Hand-over after the visit to the garden-machinery chain

They want a petrol chipper shredder for owners of large gardens, who now pay to have prunings carted away. Volume is 3,000 a year. Factory cost must stay under 450 euros, engine included.

**Work**
- Branches up to 75 mm, made into chips no thicker than 6 mm.
- Leaves and thin twigs by the armful, through a clear mouth of at least 450 x 200 mm.
- Chips thrown to one side, with the direction adjustable over at least 45 degrees without tools. A 100 N knock must not shift the setting.
- Their drawcord sack, 800 mm round the neck, must go on the outlet.
- A dealer changes worn cutting edges within 30 minutes with hand tools.

**Engine (they already stock it)**
- 196 cc, recoil start, 4.1 kW at 3,600 rpm.
- Horizontal shaft 19.05 mm x 61.5 mm, 4.76 mm key, 3/8-24 end thread.
- Face with four 5/16-24 threads on a 92 mm circle.
- Four M8 foot holes, 162 x 76 mm apart, 106 mm below the shaft.

**Handling**
- Stored in a shed bay 800 mm wide, 800 mm deep and 1,300 mm high.
- No more than 70 kg dry. One person moves it over lawn and gravel, using no more than 150 N.
- Stands by itself on a 10 degree slope, facing any way.
- Thorns must not put it out of use.
- People lean on it: allow 250 N at the handle and 250 N at the rim where branches go in.

**Safety and surroundings**
- Reach distances to moving cutters as in ISO 13857, at every opening.
- Used outdoors, put away damp, with grit and sap everywhere.

---

## What the brief means in numbers

At 3,600 rpm the shaft turns at 377 rad/s, and 4,100 W / 377 gives 10.9 N m. That is little for a 75 mm branch. I take 4,000 N for one cut at full width, about 53 N per mm of edge, as an estimate to be tested. The cut must therefore live on stored energy.

For the chassis I use the mass limit: 70 kg is about 700 N. The whole of it can land on one foot when the machine is set down. With 250 N on the handle, 950 N goes through the wheels.

## One rotor for two jobs

| Choice | Taken | Rejected | What decides |
|---|---|---|---|
| Drive | rotor on the crankshaft | belt and second shaft | the belt adds bearings, pulleys and a guard; the engine's speed already suits the cutter |
| Leaves | hammers behind the chipping disc | a second rotor beside it | 542 mm housing + 270 mm drum = 812 mm, over the 800 mm bay before any wheels |
| Branch entry | tube sloping down to the disc | level tube beside the engine | a level tube gives no help from gravity |
| Standing | two wheels and a fixed foot | four wheels | on 10 degrees both need wheel locks, against 700 N x sin 10 = 120 N; a foot saves two wheels |
| Fan housing | one pressing | rolled strip welded to a plate | over a metre of weld on each of 3,000 machines |

The cost limit settles the first and last rows.

## Cutting 75 mm with 4.1 kW

The disc is S355, 430 mm across and 8 mm thick. Uncut, it weighs 9.1 kg and has an inertia of ½ x 9.1 x 0.215² = 0.21 kg m², so it stores ½ x 0.21 x 377² = 15 kJ. A slanting cut through 75 mm is 108 mm long and takes at most 4,000 x 0.108 = 430 J. A 10 % drop in speed releases 2.8 kJ, enough for about six such cuts. Thick branches must be fed in short pushes.

Two knives stand 4.5 mm above the disc, which sets the chip's thickness. They sweep from 94 to 206 mm from the axis, and a 75 mm branch lies within that band. Each knife sits in a 3 mm pocket. The pocket's back wall takes the cut and its outer wall the outward pull: 0.22 kg x 0.15 m x 377² = 4.7 kN. Outside each chip slot only 9 mm of disc remains. I estimate 280 MPa in the slot corners at 3,800 rpm, hence S355; this is to be tested.

The anvil is bolted behind the 5 mm seat plate, with a welded stop at its back. The cutting force runs from anvil to plate, engine face, crankshaft and disc, and does not reach the chassis. Two 0.5 mm shims between the crankshaft's shoulder and the hub set the 1 mm knife gap.

The knife screws are reached through the branch hole once the tube is off. Their nuts are held through a rear cover and a small swivelling plate, so the housing stays bolted on.

## Getting branches in without a step

The tube is 99 mm wide inside and falls at 41 degrees. Its floor runs on through the foot plate, and the anvil's edge stands 1 mm above that line, measured along the plate. The mouth flares on three sides but not along the floor. A 3 mm rubber flap with eight slits closes round the branch.

## Leaves behind the disc

Four hammers swing on hardened bushes in a drum of 135 mm radius. A triangular hammer at its widest swing reaches 79 + 51 = 130 mm, leaving 5 mm before play. Swinging lets a hammer yield to a stone. The drum's back wall leans 17 degrees and slides the feed forward into them.

The hopper narrows to a spout of 194 x 138 mm, which must drop behind the fan housing. Four vanes on the disc blow everything out at the right, under a hinged deflector held by a wing nut.

## Standing, tipping and rolling

The axle lies 463 mm behind the foot, with the weight between them and nearer the wheels, so that tipping is light. Some 38 mm farther forward, 250 N pressed down on the handle would tip the machine. The axle's 69 mm behind the housing put 950 N x 0.069 m = 66 N m on its bracket, so two studs hold the lower edge. A wheel load of 475 N acts 133 mm outside the bracket. That gives 63 N m, or 80 MPa in the 20 mm axle. Solid foam tyres answer the thorns.

The foot is a 22 x 2.5 mm tube, and its ground bar runs to the right, the side of the branch tube. With 700 N on the free end of its ground bar, bending and twist combine to 240 MPa where the tube leaves its saddle. S235 would yield, so it is S355.

## Materials and processes at 3,000 a year

| Pieces | Material | Process | What it asks of the shape |
|---|---|---|---|
| Seat plate, shelf, brackets, deflector | S235, 3 to 5 mm | laser cut, some bent | inside radius of one thickness |
| Disc | S355, 8 mm | laser cut, welded, milled | pockets true to the bore |
| Hub, axle | S235 | turned; hub broached | bar sizes |
| Knives, anvil | tool steel O1, 7.5 mm | cut, drilled, hardened, ground | holes before hardening |
| Hammers | 42CrMo4, 5 mm | stamped, hardened | wide bend on the J shape |
| Hammer bushes | 16MnCr5 | turned, hardened, ground | fillet at the shoulder |
| Fan housing, hopper, tube's mouth | DC01, 1.2 to 2 mm | pressed, trimmed, pierced | large radii |
| Drum, branch tube | DC01, 2 and 1.5 mm | laser cut, rolled, welded | plain curves |
| Handle; foot | S235; S355 | tube bending | one radius in each piece |
| Flap, guard | EPDM, 3 and 4 mm | die cut | wide slits |
| Wheel centre; tyre | PP; foam | moulded | even walls; shallow tread |

Most outside steel is powder coated; blades and hammers are blackened. Bought parts are the engine, key, shims, weld studs, washers, split pins and fasteners. M8 lock nuts serve most joints, which keeps buying and tooling cheap.

## Order of assembly

1. Weld the rotor, housing, tube, axle and foot. Balance the rotor.
2. Fit adapters, shelf and foot under the engine, then spacer and seat plate with the anvil.
3. Fit shims, key and the complete rotor; tighten the centre screw, then the set screws. Check the knife gap.
4. Close the housing, which already carries the axle. Fit branch tube, outlet and wheels.
5. Rivet the hopper and bolt it into the drum's throat. Fit the handle and, last, the rear cover.

## Check against the brief

| Target | Verdict |
|---|---|
| 75 mm branch | met for size: 99 mm tube; thick wood only in short pushes |
| Chips up to 6 mm | met: 4.5 mm |
| Leaf mouth 450 x 200 mm | met: about 500 x 250 mm clear of the guard's steel strip, with its rubber fingers pushed aside; whether an armful passes the 194 x 138 mm spout without bridging is to be tested, and if it jams the spout must be widened |
| Chip direction, 45 degrees | 66 degrees of travel; chip flow at its steep end to be tested |
| 100 N knock | to be tested: 100 N x 0.121 m = 12 N m, and the clamp bolt, 30 mm off the hinge, holds an estimated 16 to 22 N m; at 19 mm it would hold only 10 to 14 N m and might slip |
| Sack, 800 mm neck | goes over the 651 mm flange; grip to be tested, as the flange stands well proud only at the sides |
| Edges changed in 30 minutes | to be tested |
| Engine's shaft, face and feet | met: hub bored 19.05 mm for the 61.5 mm shaft, with 4.76 mm key and 3/8-24 screw; four 5/16-24 bolts on a 92 mm circle; M8 foot holes 162 x 76 mm apart, 106 mm below the shaft |
| Bay 800 x 800 x 1,300 mm | met with the added lengths off: 717 wide, 691 deep, 1,150 high; room to stow them beside it to be checked |
| 70 kg | estimated 63 kg, which leaves 7 kg for the wheel locks and the lengths added to tube, hopper and outlet. In steel the hopper's, at least 850 - 490 = 360 mm, would weigh 1.64 m x 0.36 m x 9.4 kg/m² = 5.6 kg, and the tube's 0.33 m x 0.52 m x 11.8 kg/m² = 2 kg, so those of hopper and outlet must be plastic; to be weighed |
| Moving, 150 N | estimated 84 N to tip it back; that and rolling on lawn and gravel to be tested |
| 10 degree slope | **missed** with the foot uphill: it then carries too little weight to stop the wheels rolling; estimated to tip at 16 degrees backward and 17 to the left; both wheels need a parking lock, still to be worked out, and the two must hold 700 N x sin 10 x 0.165 m = 20 N m |
| Thorns | met: no air in the tyres |
| Damp, grit and sap | not shown: blackening alone doesn't stop rust, so blades, hammers and bushes need oil before storage; whether the hammers still swing when gummed up is to be tested |
| 250 N at handle and branch rim | to be tested: the handle tube sees 47 MPa, but 250 N x 0.593 m = 148 N m passes through the hopper's 1.2 mm sheet. Pressed straight down, 250 N x 0.204 m = 51 N m stays under the 84 N x 1 m that tips it back. With the axle 30 mm farther forward, 250 N x 0.234 m = 59 N m would nearly reach 84 N m - 620 N x 0.03 m = 65 N m; the price is heavier tipping. At the rim of the longer branch tube, 250 N x about 0.6 m = 150 N m falls on the foot plate and its three studs, which must still be worked out |
| ISO 13857 | **missed** |
| 450 euros | not costed; direct drive, pressings and common fasteners serve it, but all parts and labour, with the locks, added lengths and interlock, must be priced before release |

The reach distances are the serious shortfall. The disc's rim is 65 mm inside the outlet, and the disc is about 0.33 m inside the branch mouth, where even a 120 mm opening calls for 850 mm. The hammers are 490 mm below the hopper's rim. The rubber flaps do not make up the difference. Stopping the engine and waiting for the rotor is only a rule for the user, so this must be solved before sale. The branch tube must grow by 850 - 330 = 520 mm, with a mouth of at most 120 mm, and the hopper and outlet by lengths to be worked out from the standard. The added lengths must come off to fit the bay, but stay locked on until the rotor stands, and the engine must not start without them. Leaning on the longer tube's rim decides which way the foot's ground bar runs. To the left, the machine would tip over the line from foot to right wheel: 250 N x 0.53 m = 133 N m, against an estimated 620 N x 0.16 m = 99 N m. To the right, as it runs, it is 250 N x 0.29 m = 73 N m against 620 N x 0.24 m = 149 N m.

Other trade-offs: the drum has no screen, so light leaves may leave after few blows. The recoil starter must spin the whole rotor; that stays open until tried by hand, and if the pull is too heavy the drive needs a centrifugal clutch. At the end of its travel the deflector hangs across the outlet, which suits storage only.

To the buyer: the wheel locks, the added lengths and the engine's interlock aren't in the model that follows yet, and it can't be released without them.

design.py (build123d, millimetres) builds the pieces and their assembly, and ends with product, the parts list, where each made piece names the folder of its shop programs. Its other words: bodies: what moves as one, the first standing still; joins: how the copies of a body hold; joints: a tree, each at 0 in the pose drawn; holds_by: the pair that keeps a setting, or hand, or load; stops: copies that meet at the end of a range; order: each copy with the way it comes from, and how far; show: about six seconds of the product at work; yearly: how many are made in a year; spec: the ratings, loads, sizes and flows of such a product. Part 1 of 2:

FILE: design.py
"""Petrol chipper shredder. The rotor turns about y, clockwise seen from the starter; the seat plate's front is y = 0."""
import functools
import math

from build123d import *


CLEAR = {4: 4.5, 6: 6.6, 8: 9, 12: 13}  # clearance holes
STUD_HOLE, RIVET_HOLE = 10, 3.5  # room for the scatter of welded studs and of pierced pressings
SHEET = 2  # housings and covers
TRIM_GAP = 0.2  # room at the trimmed edge of a pressing
AXIS_Z = 354  # crankshaft above the floor

# Engine: SAE J609 face, 3/4 inch keyed shaft
SHAFT_D, SHAFT_L, SHOULDER_L = 19.05, 61.5, 4
KEY_W, KEY_L = 4.76, 40
UNF_5_16, UNF_3_8, UNF_PITCH, UNF_L = 7.94, 9.525, 1.058, 31.75
FACE_PCD, FACE_D, SPACER_T, NOSE_HOLE = 92, 124, 8, 40
FEET_DROP, FOOT_T, FOOT_RIM = 106, 15, 14
FEET_X, FEET_Y = (-96, 66), (-37, -113)  # from the engine's face
ADAPTER_T, SHELF_T = 5, 4
SHELF_X, SHELF_Y = (-140, 105), (-157, -33)
FEET_Z = AXIS_Z - FEET_DROP
SHELF_Z = FEET_Z - ADAPTER_T - SHELF_T

# Seat plate and fan housing: a volute of two arcs (centre x, radius) that runs out along its tangent
VOLUTE_LOW, VOLUTE_HIGH = (-9, 256), (12, 277)
OUTLET_SLOPE, OUTLET_X, OUTLET_FLOOR = 27, 277, -11
PLATE_T, RIM_W, BOLT_INSET, RIM_PITCH = 5, 24, 12, 36
TANGENT_BOLTS_X = (160, 245)
FAN_DEPTH, FAN_CORNER, FAN_ROOT, TONGUE_R = 67, 12, 4, 12
ROOF_SLOPE = 34  # the duct's roof falls faster than the plate's edge and leads the chips in under the deflector's root
FAN_BACK = PLATE_T + FAN_DEPTH

# Rotor
KNIFE_GAP, SHIMS, SHIM_T = 1, 2, 0.5  # the gap to the anvil is set with shims on the crankshaft
DISC_R, DISC_T, FIXTURE_R, FIXTURE_HOLE = 215, 8, 115, 8
HUB_D, HUB_NOSE_D, HUB_PLAY, HUB_END = 40, 34, 0.15, 60
KNIFE_R0, KNIFE_L, KNIFE_W, KNIFE_T, KNIFE_CORNER, KNIFE_BEVEL, ANVIL_T = 94, 112, 40, 7.5, 6.5, 38, 7.5
KNIFE_HOLES = [(x, 24) for x in (24, KNIFE_L - 24)]
POCKET_DEPTH, POCKET_R, POCKET_X = 3, 5.5, (-0.5, KNIFE_L)
BITE = KNIFE_T - POCKET_DEPTH  # thickness of a chip
SLOT_Y, SLOT_R = (-16, 11), (14, 5)  # from the knife's edge; the wide corners ahead of it ease the bridge at the rim
VANE_R0, VANE_L, VANE_H, VANE_T, VANE_START, VANE_TAB, TAB_PLAY = 136, 70, 32, 6, 45, 30, 0.25
HAMMER_PLATE_Y, HAMMER_PLATE_T, HAMMER_PLATE_RIM = 47, 8, 20
PIVOT_R, PIVOT_START, JOURNAL_D, JOURNAL_L, BUSH_D, BUSH_L, BUSH_BORE, BUSH_FILLET = 79, 45, 18, 6, 30, 26, 12.2, 0.8
HAMMER_T, HAMMER_EYE, HAMMER_HOLE, HAMMER_TIP, HAMMER_WASHER_T, HUB_WASHER_T = 5, 17, 18.5, 45, 5, 4
J_BEND_R, J_REACH, TRI_BASE = 12, 42, 52
DISC_Y = PLATE_T + ANVIL_T + KNIFE_GAP + BITE
DISC_BACK = DISC_Y + DISC_T
SET_SCREW_Y = (DISC_BACK + HAMMER_PLATE_Y) / 2
BUSH_Y = HAMMER_PLATE_Y + HAMMER_PLATE_T
HAMMER_Y = BUSH_Y + BUSH_L - (JOURNAL_L + HAMMER_T) / 2  # in the drum, under the hopper's throat

# Chipper cone: u runs up its foot, v across, both from the middle of the foot
CONE_TURN, CONE_RISE, CONE_AT = 65, 44, (114, -128)
CONE_L, CONE_R, CONE_LAP, CONE_T = 274, 49.5, 12, 1.5
BELL_L, BELL_HALF, BELL_BEND = 64, 78, 3
FOOT_PLATE_T, FOOT_U, FOOT_HALF = 3, (-111, 83), (43, 71)
CONE_STUDS = [(-89, -31), (65, -57), (65, 57)]
BRANCH_R, BRANCH_U = CONE_R + 1, -17  # the hole in the seat plate lies clear of the line of the cone's floor
FLOOR_U, FLOOR_DIP = -9, 2.1  # below this the cone's floor dips into its foot plate
MOUTH_W, MOUTH_R, MOUTH_BAND, MOUTH_BOLT = 194, 66, 18, 88
FLAP_T, SLIT_L, SLIT_W, SLITS = 3, 72, 4.5, 8
ANVIL_U, ANVIL_V, STOP_W = (-123, -95), (-46, 36), 20  # its edge stands 1 above the line of the cone's floor
ANVIL_SCREWS = [(-104, -12), (-104, 22)]

# Outlet and deflector
BAG_Y, BAG_Z, BAG_R = (-42, 119), (347, 534), 26
OUTLET_Z, CHEEK_Y, CHEEK_X, CHEEK_KNEE = (364, 502), 68, 328, 408
OUTLET_T, TAB_X, TAB_H = 3, 221, (34, 46)
HINGE, CLAMP_R, DEFLECTOR_DROP, DEFLECTOR_L, DEFLECTOR_TILT, DEFLECTOR_SWING = (291, 488), 30, 9, 121, 24, 66
DEFLECTOR_PLAY, DEFLECTOR_EYE, QUADRANT_RIM, SLOT_OVERRUN = 1, 6, 8, 3.8
NECK, NECK_HOLE = 6.4, 7  # square neck of an M6 carriage bolt, and the hole or slot that keeps it from turning

# Hopper
HOPPER_T, HOPPER_TOP, LIP_W, LIP_H = 1.2, 968, 11, 6
HOPPER_HALF, HOPPER_FRONT, HOPPER_BACK, THROAT_BACK, SIDE_SLOPE = 253, -105, 248, 212, 17
LEDGE_Z, CREASE_Z, SEAM_Z, LAP, THROAT_Z, THROAT_LEFT, SPOUT_Z = 912, 828, 720, 18, 606, -58, 526
THROAT_FRONT = FAN_BACK + 2
BELLY = [(-HOPPER_HALF, HOPPER_FRONT, CREASE_Z), (-173, -60, SEAM_Z), (-108, 10, 657), (-76, 60, 634), (THROAT_LEFT, THROAT_FRONT, THROAT_Z)]  # front left edge
FRONT_R, BACK_R, SPOUT_R = 55, (35, 14), 16  # corners in plan
FUNNEL_SEAM = THROAT_BACK - BACK_R[1] - 4
RIVET_D, RIVET_PITCH, RIVET_MIDDLE = 3, (60, 64), (17, 94)
GUARD_Z, GUARD_T, GUARD_W, GUARD_Y, RETAINER_Y, SUPPORT_W = 898, 4, 488, (-20, 238), 150, 420
GUARD_SCREWS = [(58 * k, 208 if k % 2 else 165) for k in range(-3, 4)]
DRUM_R, DRUM_KNEES, DRUM_TOP, THROAT_BOLT_Z = 135, (411, 492), 560, 545
DRUM_BACK = THROAT_BACK + HOPPER_T
WALL_KNEE, WALL_LEAN, EDGE_GAP = 515, 17, 0.6  # below the spout the back wall leans in, so that the feed slides into the hammers
HATCH_R, COVER_STUD_R = 85, 105
PORT_AT, PORT_D, PORT_LAP, PORT_STUDS, PORT_SWING = (180, 38), 40, 10, (45, -33), 177  # behind the cone, on the circle of the outer knife nuts

# Handle and chassis
HANDLE_D, TUBE_WALL, HANDLE_L, HANDLE_R, HANDLE_RISE = 25, 1.5, 337, 55, 52
HANDLE_AT, HANDLE_PITCH, HANDLE_END, PAD_T, VENT_D = (138, 872), 64, 14, 12, 3
HANDLE_HALF, HANDLE_FLAT, FLAT_T = HOPPER_HALF + PAD_T + HANDLE_D / 2, HANDLE_PITCH + HANDLE_END, 2 * TUBE_WALL
HANDLE_ROUND = HANDLE_FLAT + 1.2 * HANDLE_D
STAND_D, STAND_WALL, STAND_R, STAND_SLOPE, STAND_Y, STAND_TOE = 22, 2.5, 40, 60, (-30, -198), 222
CHANNEL_L, CHANNEL_H, CHANNEL_T = 105, 16, 3
SLEEVE_D, SLEEVE_HOLE = 14, 14.2
AXLE_X, AXLE_Y, AXLE_D, STUB_D, TRACK = VOLUTE_LOW[0], 141, 20, 14, 566  # the housing's belly lies midway between the tyres
BRACKET_W, BRACKET_Z, BRACKET_L, BRACKET_T = 300, (137, 205), 92, 4
BRACKET_STUDS = [(-115, 185), (-40, 150), (40, 150), (115, 185)]  # x from the axle's middle, and z
WHEEL_R, TYRE_W, RIM_R, BED_R, WALL, DRAFT, TREADS, SPOKES = 165, 54, 132, 124.5, 3, 1, 36, 5
TYRE_STRETCH = 1  # on the radius
SPOKE_Z, SPOKE_ROOT, SPOKE_R, SPOKE_SPREAD, ARM_W = (-16, 19), 44, 17, 14, 12
NAVE_Z, NAVE_D, NAVE_R, NAVE_BORE = (-35, 6), 22, 38, 14.4
AXLE_HALF, PIN_X, PIN_HOLE = TRACK / 2 + 18, TRACK / 2 + NAVE_Z[1] + 5, 4

# Fasteners
HEX = {4: (7, 2.8, 3.2, 5), 6: (10, 4, 5.2, 7), 8: (13, 5.3, 6.8, 9.2), 12: (18, 7.5, 10.8, 14.4)}  # flats, head, nut, lock nut
CSK = {6: 13.44, 8: 17.92}  # heads of ISO 10642
SPLIT_PIN_OPENED_D = 3.6  # diameter over both legs
SPLIT_PIN_OPENED_L = 25  # length from the eye's foot to the end of the short leg
SPLIT_PIN_OPENED_C = 7.1  # width of the eye
SPLIT_PIN_OPENED_B = 8  # height of the eye
SPLIT_PIN_OPENED_A = 4  # the long leg beyond the short one
SPLIT_PIN_OPENED_PIN = 14  # diameter of the pin or bolt that it goes through
SPLIT_PIN_OPENED_OPEN = 60  # angle by which each leg is bent

UP = (Align.CENTER, Align.CENTER, Align.MIN)
DOWN = (Align.CENTER, Align.CENTER, Align.MAX)
LOW = (Align.MIN, Align.MIN, Align.MIN)
FLIP = Rot(180, 0, 0)


def sin(angle): return math.sin(math.radians(angle))
def cos(angle): return math.cos(math.radians(angle))
def tan(angle): return math.tan(math.radians(angle))
def polar(r, angle): return r * cos(angle), r * sin(angle)


def facing(y):
    """On the rotor's axis at y, with z toward the starter."""
    return Pos(0, y, AXIS_Z) * Rot(90, 0, 0)


def seat(at, way):
    """Where a fastener bears, with z pointing out of the work."""
    return Plane(origin=at, z_dir=way).location


def patch(xs, ys, r=0):
    """A rectangle between two x and two y."""
    with BuildSketch() as s:
        with Locations((sum(xs) / 2, sum(ys) / 2)):
            Rectangle(abs(xs[1] - xs[0]), abs(ys[1] - ys[0]))
        if r:
            fillet(s.vertices(), r)
    return s.sketch


def arc_slot(r, start, angle, width):
    with BuildSketch() as s:
        SlotArc(CenterArc((0, 0), r, start, angle, mode=Mode.PRIVATE), width)
    return s.sketch


def strip(points, radii, t):
    """The edge view of a bent sheet: one face runs through the points, the metal lies to their right."""
    with BuildLine() as line:
        FilletPolyline(*points, radius=radii)
    return Face(line.wire().offset_2d(t, side=Side.RIGHT))


def plate(outline, t, *holes):
    """A flat piece; each of the holes is a diameter and its places."""
    with BuildPart() as p:
        with BuildSketch():
            add(outline)
            for d, places in holes:
                with Locations(*places):
                    Circle(d / 2, mode=Mode.SUBTRACT)
        extrude(amount=t)
    return p.part


def wall_section(z, walls, radii, inset, slopes=(0, 0, 0, 0), closing=0):
    """Left, right, front and back wall at z, each moved in by inset square to its slope; closing: how fast the front radius shrinks."""
    moves = [inset * math.hypot(1, s) for s in slopes]
    with BuildSketch(Plane.XY.offset(z)) as s:
        add(patch((walls[0] + moves[0], walls[1] - moves[1]), (walls[2] + moves[2], walls[3] - moves[3])))
        for corner, (i, j) in zip(sorted(s.vertices(), key=lambda v: (2 * v.Y > walls[2] + walls[3], v.X)), ((0, 2), (1, 2), (0, 3), (1, 3))):
            across = inset * math.hypot(1, (slopes[i] + slopes[j]) * cos(45) - closing * (j == 2) * tan(22.5))
            fillet(s.vertices().sort_by_distance(corner)[0], radii[j - 2] - ((moves[i] + moves[j]) * cos(45) - across) / tan(22.5))
    return s.sketch.face()


# ---------------------------------------------------------------- housing
def outlet_top(x, inset, slope=OUTLET_SLOPE):
    """Height of the volute's tangent above the axis."""
    return (VOLUTE_HIGH[1] - inset - (x - VOLUTE_HIGH[0]) * sin(slope)) / cos(slope)


def volute(inset=0, end=OUTLET_X, tongue=5, corner=5, roof_slope=OUTLET_SLOPE, floor_slope=0):
    floor, r = OUTLET_FLOOR + inset / cos(floor_slope), VOLUTE_LOW[1] - inset
    start = math.degrees(math.asin((floor * cos(floor_slope) + (OUTLET_X - VOLUTE_LOW[0]) * sin(floor_slope)) / r)) - floor_slope
    with BuildSketch() as s:
        with BuildLine():
            low = CenterArc((VOLUTE_LOW[0], 0), r, start, -180 - start)
            high = CenterArc((VOLUTE_HIGH[0], 0), VOLUTE_HIGH[1] - inset, 180, -90 - roof_slope)
            Polyline(high @ 1, (end, outlet_top(end, inset, roof_slope)), (end, floor - (end - OUTLET_X) * tan(floor_slope)), low @ 0)
        make_face()
        fillet(s.vertices().sort_by_distance(low @ 0)[0], tongue)
        fillet(s.vertices().group_by(Axis.X)[-1], corner)
    return s.sketch


def rim_bolt(angle):
    centre, r = VOLUTE_LOW if angle > -180 else VOLUTE_HIGH
    return polar(centre * cos(angle) + math.sqrt((r - BOLT_INSET) ** 2 - (centre * sin(angle)) ** 2), angle)


RIM_HOLES = [*(rim_bolt(-RIM_PITCH * k) for k in range(9)), *((x, outlet_top(x, BOLT_INSET)) for x in TANGENT_BOLTS_X)]
TAB_HOLES = [RIM_HOLES[0], RIM_HOLES[-1]]
FACE_HOLES = [polar(FACE_PCD / 2, 45 + 90 * k) for k in range(4)]
CONE_FRAME = Rot(0, 0, CONE_TURN) * Pos(*CONE_AT)


def make_seat_plate():
    with BuildPart() as p:
        add(plate(volute(), PLATE_T, (CLEAR[8], RIM_HOLES + FACE_HOLES), (NOSE_HOLE, [(0, 0)])))
        with BuildSketch(CONE_FRAME * Pos(BRANCH_U, 0)):
            with BuildLine():
                CenterArc((0, 0), BRANCH_R, -90, 180)
                EllipticalCenterArc((0, 0), BRANCH_R / sin(CONE_RISE), BRANCH_R, 90, arc_size=180)
            make_face()
        extrude(amount=PLATE_T, mode=Mode.SUBTRACT)
        with Locations(*[CONE_FRAME * Pos(u, v, PLATE_T) for u, v in ANVIL_SCREWS]):
            CounterSinkHole(CLEAR[6] / 2, CSK[6] / 2, counter_sink_angle=90)
    return p.part


def fan_form(inset):
    """The fan housing's outside (inset 0) or inside (inset SHEET), with the sheet's plane above it."""
    top = inset - SHEET
    with BuildPart() as p:
        with BuildSketch(Plane.XY.offset(top)):
            add(volute(RIM_W + inset, OUTLET_X + 40 - inset, TONGUE_R + inset, 24 - inset, ROOF_SLOPE, OUTLET_SLOPE))
        extrude(amount=SHEET - FAN_DEPTH)
        fillet(p.edges().group_by(Axis.Z)[0], FAN_CORNER - inset)
        with Locations((0, 0, top)):
            Box(700, 640, 20, align=UP)
        fillet(p.faces().filter_by(Plane.XY).sort_by(Axis.Z)[1].inner_wires()[0].edges(), FAN_ROOT + inset)
    return p.part


FAN_HOLES = [(CLEAR[8], RIM_HOLES), (2 * DRUM_R, [(0, 0)]), (PORT_D, [PORT_AT])]  # the inlet is flush with the drum's floor


def make_fan_housing():
    with BuildPart() as p:
        add(fan_form(0))
        add(fan_form(SHEET), mode=Mode.SUBTRACT)
        with Locations((0, 0, -FAN_DEPTH - 1)):
            add(plate(volute(end=OUTLET_X - TRIM_GAP), FAN_DEPTH + 2, *FAN_HOLES), mode=Mode.INTERSECT)
    return p.part


def right_wall(z): return HOPPER_HALF - (CREASE_Z - z) * tan(SIDE_SLOPE)
def left_wall(z): return THROAT_LEFT + (THROAT_Z - z) * tan(SIDE_SLOPE)


def drum_outline(grow=0):
    """The shredder chamber seen from the starter: a drum under a throat that takes the hopper's spout."""
    out = HOPPER_T / cos(SIDE_SLOPE)
    right, left = [[Vector(wall(z) + way * out, z - AXIS_Z) for z in (knee, DRUM_TOP + 15)]
                   for wall, way, knee in ((right_wall, 1, DRUM_KNEES[0]), (left_wall, -1, DRUM_KNEES[1]))]
    start, end = [math.degrees(math.atan2(k.Y, k.X) + way * math.acos(DRUM_R / k.length)) for k, way in ((right[0], -1), (left[0], 1))]
    with BuildSketch() as s:
        with BuildLine():
            arc = CenterArc((0, 0), DRUM_R, start, end - start - 360)
            Polyline(arc @ 1, *left, *right[::-1], arc @ 0)
        make_face()
        fillet([s.vertices().sort_by_distance(k)[0] for k in (right[0], left[0])], 3 * SHEET)
        if grow:
            offset(amount=grow)
    return s.sketch


THROAT_SIDES = [seat((wall(THROAT_BOLT_Z), 148, THROAT_BOLT_Z), (-way * cos(SIDE_SLOPE), 0, sin(SIDE_SLOPE)))
                for wall, way in ((right_wall, 1), (left_wall, -1))]
THROAT_REAR = [seat((x, THROAT_BACK, THROAT_BOLT_Z), (0, -1, 0)) for x in (15, 115)]
COVER_HOLES = [polar(COVER_STUD_R, 45 + 90 * k) for k in range(4)]
PORT_HOLES = [(0, z) for z in PORT_STUDS]


def wall_y(z): return DRUM_BACK - (WALL_KNEE - z) * tan(WALL_LEAN)


SLANT = Pos(0, wall_y(AXIS_Z), AXIS_Z) * Rot(90 - WALL_LEAN, 0, 0)  # on the leaning wall's inside, with z into the drum


def make_shredder_drum():  # below the throat
    local = facing(FAN_BACK).inverse()
    with BuildPart() as room:
        extrude(drum_outline(), DRUM_BACK - FAN_BACK, dir=(0, 0, -1))
        split(bisect_by=Plane.XZ.offset(AXIS_Z - DRUM_TOP))
        split(bisect_by=Plane(local * SLANT).offset(EDGE_GAP))  # room for the sheet's square edge
    sides = room.faces().filter_by(lambda f: abs(f.normal_at().Z) < 0.01 and f.center().Y < DRUM_TOP - AXIS_Z - 1)
    with BuildPart() as p:
        add(Solid.thicken(Shell(sides), SHEET))
        with Locations(*[local * s for s in THROAT_SIDES]):
            Cylinder(CLEAR[8] / 2, 10, mode=Mode.SUBTRACT)
    return p.part


def make_drum_wall():
    """Upright behind the spout and leaning below it. Its origin is the product's."""
    with BuildSketch(facing(DRUM_BACK + SHEET)) as s:
        add(drum_outline(SHEET + 3))
        split(bisect_by=Plane.XZ.offset(AXIS_Z - DRUM_TOP), keep=Keep.TOP)
        fillet(s.vertices().group_by(Axis.Y)[-1], 3)
    with BuildLine(Plane.YZ.offset(-DISC_R)) as fold:
        FilletPolyline((DRUM_BACK, DRUM_TOP + 5), (DRUM_BACK, WALL_KNEE), (wall_y(WHEEL_R), WHEEL_R), radius=SHEET)
    outline = extrude(s.sketch, DRUM_BACK, dir=(0, -1, 0))
    with BuildPart() as p:
        add(Solid.thicken(Shell([Face.extrude(edge, (2 * DISC_R, 0, 0)).intersect(outline).face() for edge in fold.line.edges()]), SHEET))
        for d, seats in ((2 * HATCH_R, [SLANT]), (CLEAR[8], THROAT_REAR)):
            with Locations(*seats):
                Cylinder(d / 2, 10, mode=Mode.SUBTRACT)
    return p.part


def make_housing_cover():  # opens the drum, and the way to the inner knife nuts
    return plate(Circle(COVER_STUD_R + 16), SHEET, (STUD_HOLE, COVER_HOLES))


def make_swivel_plate():  # covers the port for the knife nuts; swings about its upper stud when both nuts are slack
    with BuildSketch() as s:
        Circle(PORT_D / 2 + PORT_LAP)
        with Locations(*PORT_HOLES):
            Circle(STUD_HOLE / 2 + PORT_LAP)
        make_hull()
        with Locations(PORT_HOLES[0]):
            add(arc_slot(PORT_STUDS[0] - PORT_STUDS[1], -120, 30, STUD_HOLE), mode=Mode.SUBTRACT)
    return plate(s.sketch, SHEET, (STUD_HOLE, PORT_HOLES[:1]))


def make_engine_spacer():  # fits the SAE J609 face
    return plate(Circle(FACE_D / 2), SPACER_T, (NOSE_HOLE, [(0, 0)]), (CLEAR[8], FACE_HOLES))


# ---------------------------------------------------------------- rotor
# Disc, hub, vanes and hammer plate are welded, then reamed; the rim and the knife pockets are milled true to the bore.
# Last, the rotor is balanced on its bore to G6.3 by drilling into the disc's back; those holes differ from rotor to rotor
KNIFE_FRAMES = [Rot(0, 0, a) * Pos(KNIFE_R0, 0) for a in (0, 180)]
VANE_FRAMES = [Rot(0, 0, VANE_START + 90 * k) * Pos(VANE_R0 + VANE_L / 2, 0) for k in range(4)]

FIXTURE_HOLES = [polar(FIXTURE_R, VANE_START + 90 * k) for k in range(4)]
PIVOTS = [Rot(0, 0, PIVOT_START + 90 * k) * Pos(PIVOT_R, 0) for k in range(4)]
DISC_SCREWS = [f * Pos(*at) for f in KNIFE_FRAMES for at in KNIFE_HOLES]
HUB_L = HUB_END + SPACER_T - SHOULDER_L - SHIMS * SHIM_T
KEYWAY_W, KEYWAY_TOP = 4.8, 12.1


def disc_blank(stock=0):
    with BuildSketch() as slot:
        add(patch(POCKET_X, SLOT_Y))
        for side, r in zip((0, -1), SLOT_R):
            fillet(slot.vertices().group_by(Axis.Y)[side], r)
    with BuildSketch() as s:
        Circle(DISC_R + stock)
        with Locations(*KNIFE_FRAMES):
            add(slot.sketch, mode=Mode.SUBTRACT)  # chip slots, as long as the knives
        with Locations(*VANE_FRAMES):
            Rectangle(VANE_TAB + TAB_PLAY, VANE_T + TAB_PLAY, mode=Mode.SUBTRACT)
    return plate(s.sketch, DISC_T, (HUB_NOSE_D, [(0, 0)]), (CLEAR[8], DISC_SCREWS), (FIXTURE_HOLE, FIXTURE_HOLES))

def make_rotor_disc():
    """A pocket's back wall takes the cut, and its outer wall the knife's pull."""
    with BuildPart() as p:
        add(disc_blank())
        with BuildSketch(Plane.XY.offset(DISC_T)):
            with Locations(*KNIFE_FRAMES):
                add(patch(POCKET_X, (-POCKET_R, KNIFE_W), POCKET_R))
        extrude(amount=-POCKET_DEPTH, mode=Mode.SUBTRACT)
    return p.part


def make_rotor_hub():  # bored and keyed for the 3/4 inch crankshaft
    with BuildPart() as p:
        Cylinder((HUB_NOSE_D - HUB_PLAY) / 2, HUB_L, align=UP)
        with Locations((0, 0, HUB_END - SET_SCREW_Y)):
            Cylinder(HUB_D / 2, HAMMER_PLATE_Y - DISC_BACK)  # between the disc and the hammer plate
        Cylinder(SHAFT_D / 2, HUB_L, align=UP, mode=Mode.SUBTRACT)
        chamfer(p.faces().sort_by(Axis.Z)[0].edges() + p.faces().sort_by(Axis.Z)[-1].edges(), 0.5)
        Box(KEYWAY_TOP, KEYWAY_W, HUB_L, align=(Align.MIN, Align.CENTER, Align.MIN), mode=Mode.SUBTRACT)
        with Locations(*[seat((0, 0, HUB_END - SET_SCREW_Y), way) for way in ((1, 0, 0), (0, 1, 0))]):
            Cylinder(4, HUB_D, align=UP, mode=Mode.SUBTRACT)  # M8 set screws
    return p.part


def make_hammer_plate():  # holds the hammers in the drum, and keeps their pull from dishing the disc
    side = 2 * (PIVOT_R * cos(PIVOT_START) + HAMMER_PLATE_RIM)
    return plate(RectangleRounded(side, side, HAMMER_PLATE_RIM), HAMMER_PLATE_T, (HUB_NOSE_D, [(0, 0)]), (BUSH_BORE, PIVOTS))


def make_fan_vane():
    """Its tab stands in a slot of the disc."""
    with BuildSketch() as s:
        add(patch((-VANE_L / 2, VANE_L / 2), (0, VANE_H), 3))
        add(patch((-VANE_TAB / 2, VANE_TAB / 2), (-VANE_T, VANE_T), 3))
    return plate(s.sketch, VANE_T)


def knife_outline():
    with BuildSketch() as s:
        add(patch((0, KNIFE_L), (0, KNIFE_W)))
        fillet(s.vertices().group_by(Axis.Y)[-1], KNIFE_CORNER)
    return s.sketch


def make_knife():
    """With the cone off, its screws are turned and the knife is drawn through the branch hole."""
    with BuildPart() as p:
        extrude(knife_outline(), KNIFE_T)
        with BuildSketch(Plane.YZ):
            Polygon((0, 0), (KNIFE_T / tan(KNIFE_BEVEL), 0), (0, KNIFE_T), align=None)
        extrude(amount=KNIFE_L, mode=Mode.SUBTRACT)
        with Locations(*[(*at, KNIFE_T) for at in KNIFE_HOLES]):
            CounterSinkHole(CLEAR[8] / 2, CSK[8] / 2, counter_sink_angle=90)
    return p.part


def make_anvil():
    return plate(patch(ANVIL_U, ANVIL_V), ANVIL_T, (6, ANVIL_SCREWS))  # tapped M6


def make_anvil_stop():  # welded to the seat plate along its far edge and its ends; it takes the blows off the anvil's screws
    return plate(patch((ANVIL_U[0] - STOP_W, ANVIL_U[0]), ANVIL_V, 3), PLATE_T)


def make_hammer_bush():
    with BuildPart() as p:
        Cylinder(BUSH_D / 2, BUSH_L - JOURNAL_L, align=UP)
        Cylinder(JOURNAL_D / 2, BUSH_L, align=UP)
        fillet(p.edges().group_by(Axis.Z)[2].sort_by(SortBy.RADIUS)[0], BUSH_FILLET)
        chamfer(p.edges().group_by(Axis.Z)[0] + p.edges().group_by(Axis.Z)[-1], 0.4)
        Hole(BUSH_BORE / 2)
    return p.part


def make_j_hammer():
    with BuildPart() as p:
        with BuildSketch(Plane.XZ):
            add(strip([(0, HAMMER_T), (HAMMER_TIP - HAMMER_T, HAMMER_T), (HAMMER_TIP - HAMMER_T, J_REACH)], J_BEND_R, HAMMER_T))
        extrude(amount=HAMMER_EYE, both=True)
        Cylinder(HAMMER_EYE, HAMMER_T, align=UP)
        Hole(HAMMER_HOLE / 2)
    return p.part


def make_triangular_hammer():
    with BuildSketch() as s:
        Circle(HAMMER_EYE)
        with Locations((HAMMER_TIP - 3, TRI_BASE / 2 - 3), (HAMMER_TIP - 3, 3 - TRI_BASE / 2)):
            Circle(3)
        make_hull()
    return plate(s.sketch, HAMMER_T, (HAMMER_HOLE, [(0, 0)]))


# ---------------------------------------------------------------- chipper cone
CONE_LEAN = Rot(0, 90 - CONE_RISE, 0)
MOUTH_HOLES = [polar(MOUTH_BOLT, 90 * k) for k in range(4)]


def make_cone():
    """A tube along z, rolled with a lap seam; it stands on the foot plate, and its floor runs on through it, so that a branch meets no step."""
    foot = CONE_LEAN.inverse() * Pos(0, 0, 0.55) * Rot(0, -0.4, 0)  # room for the sheet's square edge
    room = Box(4 * CONE_L, 4 * CONE_L, 2 * CONE_L, align=DOWN)
    below = (foot * room) & (foot * Pos(FLOOR_U, 0, 0) * Rot(0, -FLOOR_DIP, 0) * room)
    half, outer = CONE_LAP / 2, -CONE_R - CONE_T - 0.1
    with BuildLine() as inside:
        Line((half, -CONE_R), (-half, -CONE_R))
        TangentArc((-half, -CONE_R), (-half, CONE_R), tangent=(-1, 0))
        Line((-half, CONE_R), (half, CONE_R))
        TangentArc((half, CONE_R), (half, outer), tangent=(1, 0))
        Line((half, outer), (-half, outer))
    skin = Shell([Face.extrude(Pos(0, 0, CONE_L) * edge, (0, 0, -2 * CONE_L)).cut(below).face() for edge in inside.edges()])
    return Solid.thicken(skin, -CONE_T)


def bell_form(inset):
    """The bell's inside (inset 0) or outside (inset -CONE_T), with the sheet's plane above it. It flares on all sides but the lower."""
    top, r = CONE_T + inset, MOUTH_R - MOUTH_BAND
    spread = ((BELL_HALF - CONE_R - CONE_LAP / 2) * 2 / BELL_L, (BELL_HALF - CONE_R) / BELL_L)
    with BuildPart() as p:
        for z in (top, -BELL_L - 4 + inset):
            add(wall_section(z, (-BELL_HALF, BELL_HALF + z * spread[0], -BELL_HALF - z * spread[1], BELL_HALF + z * spread[1]),
                             (r + z / 60,) * 2, inset, (0, *spread, spread[1])))
        loft(ruled=True)
        with Locations((0, 0, top)):
            Box(2 * MOUTH_W, 2 * MOUTH_W, 20, align=UP)
        fillet(p.faces().filter_by(Plane.XY).sort_by(Axis.Z)[1].inner_wires()[0].edges(), BELL_BEND + CONE_T + inset)
    return p.part


def mouth_plate(t):
    sides = (-MOUTH_W / 2, MOUTH_W / 2)
    return plate(patch(sides, sides, MOUTH_R), t, (CLEAR[6], MOUTH_HOLES))


def make_cone_bell():
    with BuildPart() as p:
        add(bell_form(-CONE_T))
        add(bell_form(0), mode=Mode.SUBTRACT)
        with Locations((0, 0, -BELL_L)):
            add(mouth_plate(BELL_L + 2 * CONE_T), mode=Mode.INTERSECT)
    return p.part


def make_cone_foot():
    with BuildSketch() as s:
        Polygon(*[(u, way * half) for way in (-1, 1) for u, half in list(zip(FOOT_U, FOOT_HALF))[::-way]], align=None)
        fillet(s.vertices(), 8)
        Ellipse((CONE_R + CONE_LAP / 2 - 1) / sin(CONE_RISE), CONE_R - 1, mode=Mode.SUBTRACT)
        with Locations((FLOOR_U - CONE_T, 0)):  # takes the cone's floor
            Ellipse((CONE_R + CONE_T + TRIM_GAP) / sin(CONE_RISE), CONE_R + CONE_T + TRIM_GAP, mode=Mode.SUBTRACT)
    return plate(s.sketch, FOOT_PLATE_T, (STUD_HOLE, CONE_STUDS))


def make_flap_frame():
    with BuildPart() as p:
        add(mouth_plate(SHEET))
        with BuildSketch():
            RectangleRounded(MOUTH_W - 2 * MOUTH_BAND, MOUTH_W - 2 * MOUTH_BAND, MOUTH_R - MOUTH_BAND)
        extrude(amount=SHEET, mode=Mode.SUBTRACT)
    return p.part


def make_cone_flap():
    with BuildPart() as p:
        add(mouth_plate(FLAP_T))
        with PolarLocations(0, SLITS // 2, angular_range=180):
            Box(2 * SLIT_L, SLIT_W, FLAP_T, align=UP, mode=Mode.SUBTRACT)
    return p.part


# ---------------------------------------------------------------- outlet
FLANGE_FRONT = OUTLET_X + OUTLET_T


def cheek_outline(start):
    with BuildSketch() as s:
        Polygon((start, OUTLET_Z[0] + OUTLET_T), (FLANGE_FRONT + 8, OUTLET_Z[0] + OUTLET_T), (CHEEK_X, CHEEK_KNEE),
                (CHEEK_X, OUTLET_Z[1] - OUTLET_T), (start, OUTLET_Z[1] - OUTLET_T), align=None)
        fillet(s.vertices().group_by(Axis.X)[-1], 6)
        with Locations(HINGE):
            Circle(CLEAR[4] / 2, mode=Mode.SUBTRACT)
    return s.sketch


def make_outlet_flange():
    """Holds a bag; the far cheek is folded out of its opening. Its origin is the product's."""
    bend_end = CHEEK_Y + 2 * OUTLET_T
    with BuildPart() as p:
        with BuildSketch(Plane.YZ.offset(OUTLET_X)):
            add(patch(BAG_Y, BAG_Z, BAG_R))
            add(patch((-OUTLET_T, bend_end + OUTLET_T), OUTLET_Z), mode=Mode.SUBTRACT)
        extrude(amount=OUTLET_T)
        with BuildSketch(Plane.XY.offset(OUTLET_Z[0] + OUTLET_T)):
            add(strip([(FLANGE_FRONT, bend_end + OUTLET_T), (FLANGE_FRONT, CHEEK_Y + OUTLET_T), (FLANGE_FRONT + 6, CHEEK_Y + OUTLET_T)], OUTLET_T, OUTLET_T))
        extrude(amount=OUTLET_Z[1] - OUTLET_Z[0] - 2 * OUTLET_T)
        with BuildSketch(Plane.XZ.offset(-CHEEK_Y)):
            add(cheek_outline(FLANGE_FRONT + 6))
            with Locations((HINGE[0] + CLAMP_R, HINGE[1])):
                Circle(CLEAR[6] / 2, mode=Mode.SUBTRACT)
        extrude(amount=-OUTLET_T)
    return p.part


def make_outlet_bracket():
    """Two tabs on the seat plate, and the near cheek."""
    (_, low), (_, high) = [(x, z + AXIS_Z) for x, z in TAB_HOLES]
    low, high, waist = low - 13, high + 13, OUTLET_X - 12
    with BuildSketch() as s:
        Polygon((TAB_X, low), (OUTLET_X, low), (OUTLET_X, high - 14), (TAB_X + 28, high), (TAB_X, high), (TAB_X, high - TAB_H[1]),
                (waist, high - TAB_H[1] - 30), (waist, low + TAB_H[0] + 30), (TAB_X, low + TAB_H[0]), align=None)
        fillet(s.vertices().filter_by(lambda v: v.X < OUTLET_X), 8)
        add(cheek_outline(OUTLET_X))
    return plate(s.sketch, OUTLET_T, (CLEAR[8], [(x, z + AXIS_Z) for x, z in TAB_HOLES]))


def make_deflector():
    """About its hinge on y, lying along x; the far ear is the clamp's quadrant, whose slot holds the bolt's short square neck."""
    near, far, floor, eye = DEFLECTOR_PLAY, CHEEK_Y, -DEFLECTOR_DROP, DEFLECTOR_EYE
    root, reach = floor + OUTLET_T, CLAMP_R + QUADRANT_RIM
    with BuildPart() as p:
        with BuildSketch(Plane.XY.offset(floor)):
            add(patch((-eye, DEFLECTOR_L), (near + 2 * OUTLET_T, far - 2 * OUTLET_T)))
        extrude(amount=-OUTLET_T)
        fillet(p.edges().filter_by(Axis.Z).group_by(Axis.X)[-1], 2)
        for points, end in (([(near + OUTLET_T, root + 1), (near + OUTLET_T, floor), (far / 2, floor)], eye),
                            ([(far / 2, floor), (far - OUTLET_T, floor), (far - OUTLET_T, root + 1)], reach)):
            with BuildSketch(Plane.YZ.offset(-eye)):
                add(strip(points, OUTLET_T, OUTLET_T))
            extrude(amount=eye + end)
        with BuildSketch(Plane.XZ.offset(-near)):
            Circle(eye)
            add(patch((-eye, eye), (root, 0)))
        extrude(amount=-OUTLET_T)
        last = DEFLECTOR_TILT + DEFLECTOR_SWING + SLOT_OVERRUN
        with BuildSketch(Plane.XZ.offset(-far)):
            add(patch((-eye, reach), (root, 0)))
            with BuildLine():
                rim = CenterArc((0, 0), reach, 0, last)
                tip = JernArc(rim @ 1, rim % 1, QUADRANT_RIM, 180 - last)
                Polyline(tip @ 1, (-eye, 0), rim @ 0)
            make_face()
            add(arc_slot(CLAMP_R, DEFLECTOR_TILT - SLOT_OVERRUN, DEFLECTOR_SWING + 2 * SLOT_OVERRUN, NECK_HOLE), mode=Mode.SUBTRACT)
        extrude(amount=OUTLET_T)
        Cylinder(CLEAR[4] / 2, 3 * far, rotation=(90, 0, 0), mode=Mode.SUBTRACT)
    return p.part


# ---------------------------------------------------------------- hopper; its origin is the product's
MOUTH_WALLS = (-HOPPER_HALF, HOPPER_HALF, HOPPER_FRONT, HOPPER_BACK)


@functools.cache
def hopper_form(inset):
    """The outside of the hopper's top and the inside of its funnel, moved in by inset."""
    side = tan(SIDE_SLOPE)
    edge = Edge.make_spline(BELLY, [(0.65, 0.25, -1), (side, 0, -1)])
    belly = []
    for k in range(25):
        at, way, shrink = edge @ (k / 24), edge % (k / 24), (FRONT_R - SPOUT_R) * (k / 24) ** 3
        closing = 3 * (FRONT_R - SPOUT_R) * (k / 24) ** 2 / edge.length / -way.Z
        z, slopes = (at.Z, (-way.X / way.Z, side, -way.Y / way.Z, 0)) if k else (at.Z + inset / 4, (0, 0, 0, 0))  # the crease is mitred
        belly.append(wall_section(z, (at.X, right_wall(at.Z), at.Y, THROAT_BACK), (FRONT_R - shrink, BACK_R[1]), inset, slopes, closing))
    top = [wall_section(z, MOUTH_WALLS, (FRONT_R, BACK_R[0]), inset) for z in (HOPPER_TOP, LEDGE_Z)]
    low = SPOUT_Z - 15
    end = wall_section(low, (left_wall(low), right_wall(low), THROAT_FRONT, THROAT_BACK), (SPOUT_R, BACK_R[1]), inset, (side, side, 0, 0))
    runs = [Solid.make_loft([s.outer_wire() for s in run], ruled) for run, ruled in (([*top, belly[0]], True), (belly, False), ([belly[-1], end], True))]
    return Solid(Shell([top[0], end, *(f for run in runs for f in run.faces() if f.bounding_box().size.Z > 1)])).fix()


def hopper_lip(inset):
    """Solid under the turned lip's top (inset 0) or underside (inset HOPPER_T)."""
    outer, inner = [wall_section(HOPPER_TOP - LIP_H, MOUTH_WALLS, (FRONT_R, BACK_R[0]), i) for i in (inset - LIP_W, HOPPER_T - inset)]
    with BuildPart() as p:
        extrude(outer - inner, LIP_H - inset, dir=(0, 0, 1))
        fillet(p.edges().group_by(Axis.Z)[-1], 4.5 - inset)
    return p.part


@functools.cache
def rivet_seats():
    """On the lap between the tiers, with z outward."""
    x, y = RIVET_MIDDLE
    rays = [((x + RIVET_PITCH[0] * k, y), (0, way, 0)) for way in (-1, 1) for k in range(-2, 3)]
    rays += [((x, y + RIVET_PITCH[1] * k), (way, 0, 0)) for way in (1, -1) for k in range(-1, 2)]
    hits = [max(hopper_form(0).find_intersection_points(Axis((*at, SEAM_Z - LAP / 2), way)), key=lambda h: h[0].dot(Vector(way))) for at, way in rays]
    return [seat(*hit) for hit in hits]


HANDLE_FRAME = Pos(0, *HANDLE_AT) * Rot(HANDLE_RISE, 0, 0)
HANDLE_SEATS = [HANDLE_FRAME * seat((way * HOPPER_HALF, s, 0), (way, 0, 0)) for way in (1, -1) for s in (0, HANDLE_PITCH)]


def make_hopper_top():
    with BuildPart() as p:
        add(hopper_form(0))
        split(bisect_by=Plane.XY.offset(SEAM_Z - LAP))
        split(bisect_by=Plane.XY.offset(HOPPER_TOP - LIP_H), keep=Keep.BOTTOM)
        add(hopper_form(HOPPER_T), mode=Mode.SUBTRACT)
        add(hopper_lip(0) - hopper_lip(HOPPER_T))
        for d, seats in ((RIVET_HOLE, rivet_seats()), (CLEAR[8], HANDLE_SEATS)):
            with Locations(*seats):
                Cylinder(d / 2, 8, mode=Mode.SUBTRACT)
    return p.part


def funnel_half(seam, keep):
    """The funnel is welded from two pressings, which meet just ahead of its back corners."""
    with BuildPart() as p:
        add(hopper_form(-HOPPER_T))
        split(bisect_by=Plane.XY.offset(SPOUT_Z))
        split(bisect_by=Plane.XY.offset(SEAM_Z), keep=Keep.BOTTOM)
        add(hopper_form(0), mode=Mode.SUBTRACT)
        for d, seats in ((RIVET_HOLE, rivet_seats()), (CLEAR[8], THROAT_SIDES + THROAT_REAR)):
            with Locations(*seats):
                Cylinder(d / 2, 8, mode=Mode.SUBTRACT)
        split(bisect_by=Plane.ZX.offset(seam), keep=keep)
    return p.part


def make_hopper_funnel():
    return funnel_half(FUNNEL_SEAM, Keep.BOTTOM)


def make_funnel_back():
    return funnel_half(FUNNEL_SEAM + TRIM_GAP, Keep.TOP)


def make_guard_support():  # spot-welded to the hopper's sloping back
    slope = (HOPPER_BACK - THROAT_BACK) / (LEDGE_Z - CREASE_Z)
    wall = [(HOPPER_BACK - HOPPER_T * 1.045 - slope * (LEDGE_Z - z), z) for z in (GUARD_Z - 32, GUARD_Z)]
    with BuildPart() as p:
        with BuildSketch(Plane.YZ):
            add(strip([(RETAINER_Y, GUARD_Z), *wall[::-1]], 2 * SHEET, SHEET))
        extrude(amount=SUPPORT_W / 2, both=True)
        with Locations(*[(x, y, GUARD_Z) for x, y in GUARD_SCREWS]):
            Cylinder(CLEAR[6] / 2, 3 * SHEET, mode=Mode.SUBTRACT)
    return p.part


def make_hopper_guard():
    with BuildSketch() as s:
        add(patch((-GUARD_W / 2, GUARD_W / 2), GUARD_Y, 30))
        with Locations((0, GUARD_Y[0])), GridLocations(GUARD_W / 6, 0, 5, 1):
            SlotOverall(2 * (RETAINER_Y - 12), SLIT_W, rotation=90, mode=Mode.SUBTRACT)
    return plate(s.sketch, GUARD_T, (STUD_HOLE, GUARD_SCREWS))


def make_guard_retainer():
    with BuildSketch() as s:
        add(patch((-GUARD_W / 2, GUARD_W / 2), (RETAINER_Y, GUARD_Y[1]), 30))
        with Locations(*GUARD_SCREWS):
            Rectangle(NECK_HOLE, NECK_HOLE, mode=Mode.SUBTRACT)
    return plate(s.sketch, SHEET)


# ---------------------------------------------------------------- handle and chassis
def tube(points, radius, d, wall):
    with BuildPart() as p:
        with BuildLine() as path:
            FilletPolyline(*points, radius=radius)
        with BuildSketch(Plane(origin=points[0], z_dir=Vector(points[1]) - Vector(points[0]))):
            Circle(d / 2)
            Circle(d / 2 - wall, mode=Mode.SUBTRACT)
        sweep(path=path.wire())
    return p.part


def pressed_end(d, thick, wide):
    """The room of a tube's end along y, from its pressed flat, which is flush with the side toward -x, to the round."""
    flat = Plane.ZX.offset(HANDLE_FLAT) * Pos(0, TUBE_WALL - HANDLE_D / 2) * RectangleRounded(wide, thick, thick / 8)
    lips = sorted(flat.edges(), key=lambda e: (math.atan2((e @ 0.5 - flat.center()).X, (e @ 0.5).Z) + 0.001) % math.tau)
    arcs = [Plane.ZX.offset(HANDLE_ROUND) * CenterArc((0, 0), d / 2, a + start, size).edge() for a in range(0, 360, 90) for start, size in ((-8, 16), (8, 74))]
    return Solid(Shell([flat.face(), Face(Wire(arcs)), *map(Face.make_surface_from_curves, lips, arcs)])).fix()

def make_handle():  # its ends are pressed flat, but not cranked
    """In its own plane, from the lower bolts."""
    wide = math.pi * (HANDLE_D - TUBE_WALL) / 2 + TUBE_WALL
    with BuildPart() as end:
        with BuildSketch(Plane.ZX.offset(HANDLE_FLAT)):
            with Locations((0, TUBE_WALL - HANDLE_D / 2)):
                RectangleRounded(wide, FLAT_T, FLAT_T / 8)
        extrude(amount=-HANDLE_FLAT - HANDLE_END)
        with Locations((0, 0, 0), (0, HANDLE_PITCH, 0)):
            Cylinder(CLEAR[8] / 2, 2 * HANDLE_D, rotation=(0, 90, 0), mode=Mode.SUBTRACT)
    neck = pressed_end(HANDLE_D, FLAT_T, wide) - pressed_end(HANDLE_D - 2 * TUBE_WALL, 0.2, wide - FLAT_T)
    with BuildPart() as p:
        add(tube([(HANDLE_HALF, HANDLE_ROUND, 0), (HANDLE_HALF, HANDLE_L, 0), (-HANDLE_HALF, HANDLE_L, 0), (-HANDLE_HALF, HANDLE_ROUND, 0)], HANDLE_R, HANDLE_D, TUBE_WALL))
        with Locations(Pos(HANDLE_HALF, 0), Pos(-HANDLE_HALF, 0) * Rot(0, 180, 0)):
            add([end.part, neck])
        with Locations((0, HANDLE_L, 0)):
            Cylinder(VENT_D / 2, HANDLE_D, align=DOWN, mode=Mode.SUBTRACT)  # vent for the coating oven
    return p.part


def make_handle_pad():  # stands the handle off the hopper's lip in place of a crank
    return plate(Pos(HANDLE_PITCH / 2, 0) * SlotOverall(HANDLE_PITCH + 32, 32), PAD_T, (CLEAR[8], [(0, 0), (HANDLE_PITCH, 0)]))


STAND_Z = SHELF_Z - CHANNEL_T - STAND_D / 2
TOE_Y = STAND_Y[1] - (STAND_Z - STAND_D / 2) / tan(STAND_SLOPE)

STAND_PATH = [(FEET_X[1], STAND_Y[0], STAND_Z), (FEET_X[1], STAND_Y[1], STAND_Z), (FEET_X[1], TOE_Y, STAND_D / 2), (STAND_TOE, TOE_Y, STAND_D / 2)]
FEET_HOLES = [(x, y - SPACER_T) for x in FEET_X for y in FEET_Y]


def make_kickstand():
    with BuildPart() as p:
        add(tube(STAND_PATH, STAND_R, STAND_D, STAND_WALL))
        with Locations(*[(*at, STAND_Z) for at in FEET_HOLES[2:]]):
            Cylinder(SLEEVE_HOLE / 2, 2 * STAND_D, mode=Mode.SUBTRACT)
    return p.part


def make_stand_sleeve():  # welded through the kickstand, so that its bolts don't crush the tube
    return plate(Circle(SLEEVE_D / 2), STAND_D, (CLEAR[8], [(0, 0)]))


def make_stand_channel():
    """Saddles the kickstand under the shelf, and is welded to it along both legs."""
    half, low = STAND_D / 2 + TRIM_GAP, CHANNEL_T - CHANNEL_H
    with BuildPart() as p:
        with BuildSketch(Plane.XZ.offset(-STAND_Y[0])):
            add(strip([(half, low), (half, 0), (-half, 0), (-half, low)], CHANNEL_T, CHANNEL_T))
        extrude(amount=CHANNEL_L)
        with Locations(*[(0, y) for _, y in FEET_HOLES[2:]]):
            Cylinder(CLEAR[8] / 2, 3 * CHANNEL_T, mode=Mode.SUBTRACT)
    return p.part


def make_engine_shelf():
    return plate(patch(SHELF_X, SHELF_Y, 4), SHELF_T, (CLEAR[8], FEET_HOLES))


def make_adapter_plate():
    return plate(patch((-FOOT_RIM, FOOT_RIM), (FEET_Y[1] - FOOT_RIM, FEET_Y[0] + FOOT_RIM), 4), ADAPTER_T, (CLEAR[8], [(0, y) for y in FEET_Y]))


def make_axle_bracket():
    inner, y = BRACKET_W / 2 - BRACKET_T, FAN_BACK + BRACKET_T
    with BuildPart() as p:
        with BuildSketch(Plane.XY.offset(BRACKET_Z[0])):
            add(strip([(-inner, FAN_BACK + BRACKET_L), (-inner, y), (inner, y), (inner, FAN_BACK + BRACKET_L)], BRACKET_T, BRACKET_T))
        extrude(amount=BRACKET_Z[1] - BRACKET_Z[0])
        fillet(p.edges().filter_by(Axis.X).group_by(Axis.Y)[-1], 10)
        with Locations(seat((0, AXLE_Y, WHEEL_R), (1, 0, 0))):
            Cylinder(AXLE_D / 2 + 0.1, 2 * BRACKET_W, mode=Mode.SUBTRACT)
        with Locations(*[seat((x, y, z), (0, 1, 0)) for x, z in BRACKET_STUDS]):
            Cylinder(STUD_HOLE / 2, 3 * BRACKET_T, mode=Mode.SUBTRACT)
    return p.part


AXLE_SHOULDER = TRACK / 2 + NAVE_Z[0] - 0.5


def make_axle():
    with BuildPart() as p:
        Cylinder(STUB_D / 2, 2 * AXLE_HALF)
        chamfer(p.edges().filter_by(GeomType.CIRCLE), 1)
        Cylinder(AXLE_D / 2, 2 * AXLE_SHOULDER)
        with Locations((0, 0, PIN_X), (0, 0, -PIN_X)):
            Cylinder(PIN_HOLE / 2, AXLE_D, rotation=(0, 90, 0), mode=Mode.SUBTRACT)
    return p.part


BED_HALF = TYRE_W / 2 - 1 - WALL


def spoke(inset, z0, z1, taper):
    """A wedge with a round root along x, which narrows from z0 up to z1."""
    r = SPOKE_R - inset
    with BuildPart() as p:
        with BuildSketch(Plane.XY.offset(z0)):
            with BuildLine():
                root = CenterArc((SPOKE_ROOT, 0), r, 90 + SPOKE_SPREAD, 180 - 2 * SPOKE_SPREAD)
                Polyline(root @ 0, root @ 0 - (root % 0) * 110, root @ 1 + (root % 1) * 110, root @ 1)
            make_face()
        extrude(amount=z1 - z0, taper=taper)
    return p.part


def make_wheel_centre():
    """Along z, outer side up; the spokes and the nave are cored from behind."""
    z0, z1 = SPOKE_Z
    inner, half, lean = BED_R - WALL, BED_HALF + WALL, tan(DRAFT)
    with BuildPart() as arm:
        add(spoke(0, z0, z1, DRAFT))
        add(spoke(ARM_W, z0 + WALL, z1, -DRAFT), mode=Mode.SUBTRACT)
        fillet(arm.faces().sort_by(Axis.Z)[-1].edges().filter_by(lambda e: e.center().X < inner), 2.5)
        Cylinder(inner + 2, TYRE_W, mode=Mode.INTERSECT)
    with BuildPart() as core:
        add(spoke(WALL, z0, z1 - WALL, DRAFT))
        add(spoke(ARM_W - WALL, z0, z1, -DRAFT), mode=Mode.SUBTRACT)
        with Locations((0, 0, z0)):
            Cone(inner - 0.2, inner - 0.2 - TYRE_W * lean, TYRE_W, align=UP, mode=Mode.INTERSECT)
    deck = NAVE_Z[1] - 2 - z0
    with BuildPart() as p:
        with BuildSketch(Plane.XZ):  # rim, with a bed for the tyre
            Polygon((inner, z0), (inner + 0.3, 1.5 - half), (inner + 1.8, -half), (RIM_R, -half), (RIM_R, -BED_HALF - 0.2), (BED_R, -BED_HALF),
                    (BED_R, BED_HALF), (RIM_R, BED_HALF + 0.2), (RIM_R, half), (inner + 2.2, half), (inner + 0.7, half - 1.5), align=None)
        revolve(axis=Axis.Z)
        with PolarLocations(0, SPOKES):
            add(arm.part)
        with Locations((0, 0, z0)):
            Cone(NAVE_R, NAVE_R - deck * lean, deck, align=UP)
            Cone(NAVE_R - WALL, NAVE_R - WALL - deck * lean, deck - WALL, align=UP, mode=Mode.SUBTRACT)
        with PolarLocations(0, SPOKES):
            add(core.part, mode=Mode.SUBTRACT)
        with Locations(Pos(0, 0, NAVE_Z[0]) * Rot(0, 0, 180 / SPOKES)):
            Cone(NAVE_D / 2 - 0.6, NAVE_D / 2, deck + z0 - NAVE_Z[0] - WALL, align=UP)
        with Locations((0, 0, z0 + deck - WALL)):
            Cone(NAVE_D / 2 + 1, NAVE_D / 2 + 0.8, WALL + 2, align=UP)
        with PolarLocations(0, SPOKES, start_angle=180 / SPOKES):  # ribs behind the nave
            with BuildSketch(Plane.XY.offset(z0), mode=Mode.PRIVATE) as rib:
                add(patch((NAVE_BORE / 2, NAVE_R - 2), (-0.8, 0.8)))
            add(extrude(rib.sketch, deck - WALL, taper=-DRAFT, mode=Mode.PRIVATE))
        with Locations((0, 0, NAVE_Z[0])):
            Cone(NAVE_BORE / 2, NAVE_BORE / 2 + 0.4, NAVE_Z[1] - NAVE_Z[0], align=UP, mode=Mode.SUBTRACT)
    return p.part


def make_tyre():
    """Flat-free foam, stretched into the rim's bed."""
    half, R = TYRE_W / 2, WHEEL_R
    with BuildPart() as sipe:  # a forked cut that runs over the shoulder
        with BuildSketch(Plane.XZ):
            Polygon((R + 1, 14), (R - 2.5, 14), (R - 3.5, 19), (R - 7, half - 2), (R - 13, half - 1.5), (R - 13, half + 1), (R + 1, half + 1), align=None)
        extrude(amount=1.3, both=True)
        with BuildSketch(Plane.YZ.offset(R + 0.2), mode=Mode.PRIVATE) as fork:
            Polygon((0, 7.6), (9, 4.8), (2.9, 11.4), (0, 20), (-2.9, 11.4), (-9, 4.8), align=None)
        add(Solid.make_loft([fork.sketch.wire(), Vertex(R - 2.6, 0, 10.4)]))
        mirror(about=Plane.XY)
    with BuildPart() as p:
        with BuildSketch(Plane.XZ):
            with BuildLine():
                side = [(R - 2, half - 7), (R - 6, half - 0.6), (RIM_R, half), (RIM_R, BED_HALF + 0.2), (BED_R - TYRE_STRETCH, BED_HALF)]
                Polyline(*side, *[(r, -z) for r, z in side[::-1]])
                ThreePointArc((R - 2, 7 - half), (R, 0), side[0])
            make_face()
            with Locations((R, 3), (R, -3)):
                Circle(1.2, mode=Mode.SUBTRACT)  # grooves beside the middle rib
        revolve(axis=Axis.Z)
        with PolarLocations(0, TREADS, start_angle=180 / TREADS):
            add(sipe.part, mode=Mode.SUBTRACT)
    return p.part


# ---------------------------------------------------------------- bought engine, about the middle of its face
def block(xs, ys, zs, r=0, about=Axis.Y):
    with BuildPart() as p:
        with Locations((xs[0], ys[0], zs[0])):
            Box(xs[1] - xs[0], ys[1] - ys[0], zs[1] - zs[0], align=LOW)
        if r:
            fillet(p.edges().filter_by(about), r)
    return p.part


def front(y):
    return Plane.XZ.offset(-y)


CASE_FRONT, SHROUD_FRONT, STARTER_FRONT, TANK_Z = -140, -226, -267, 108
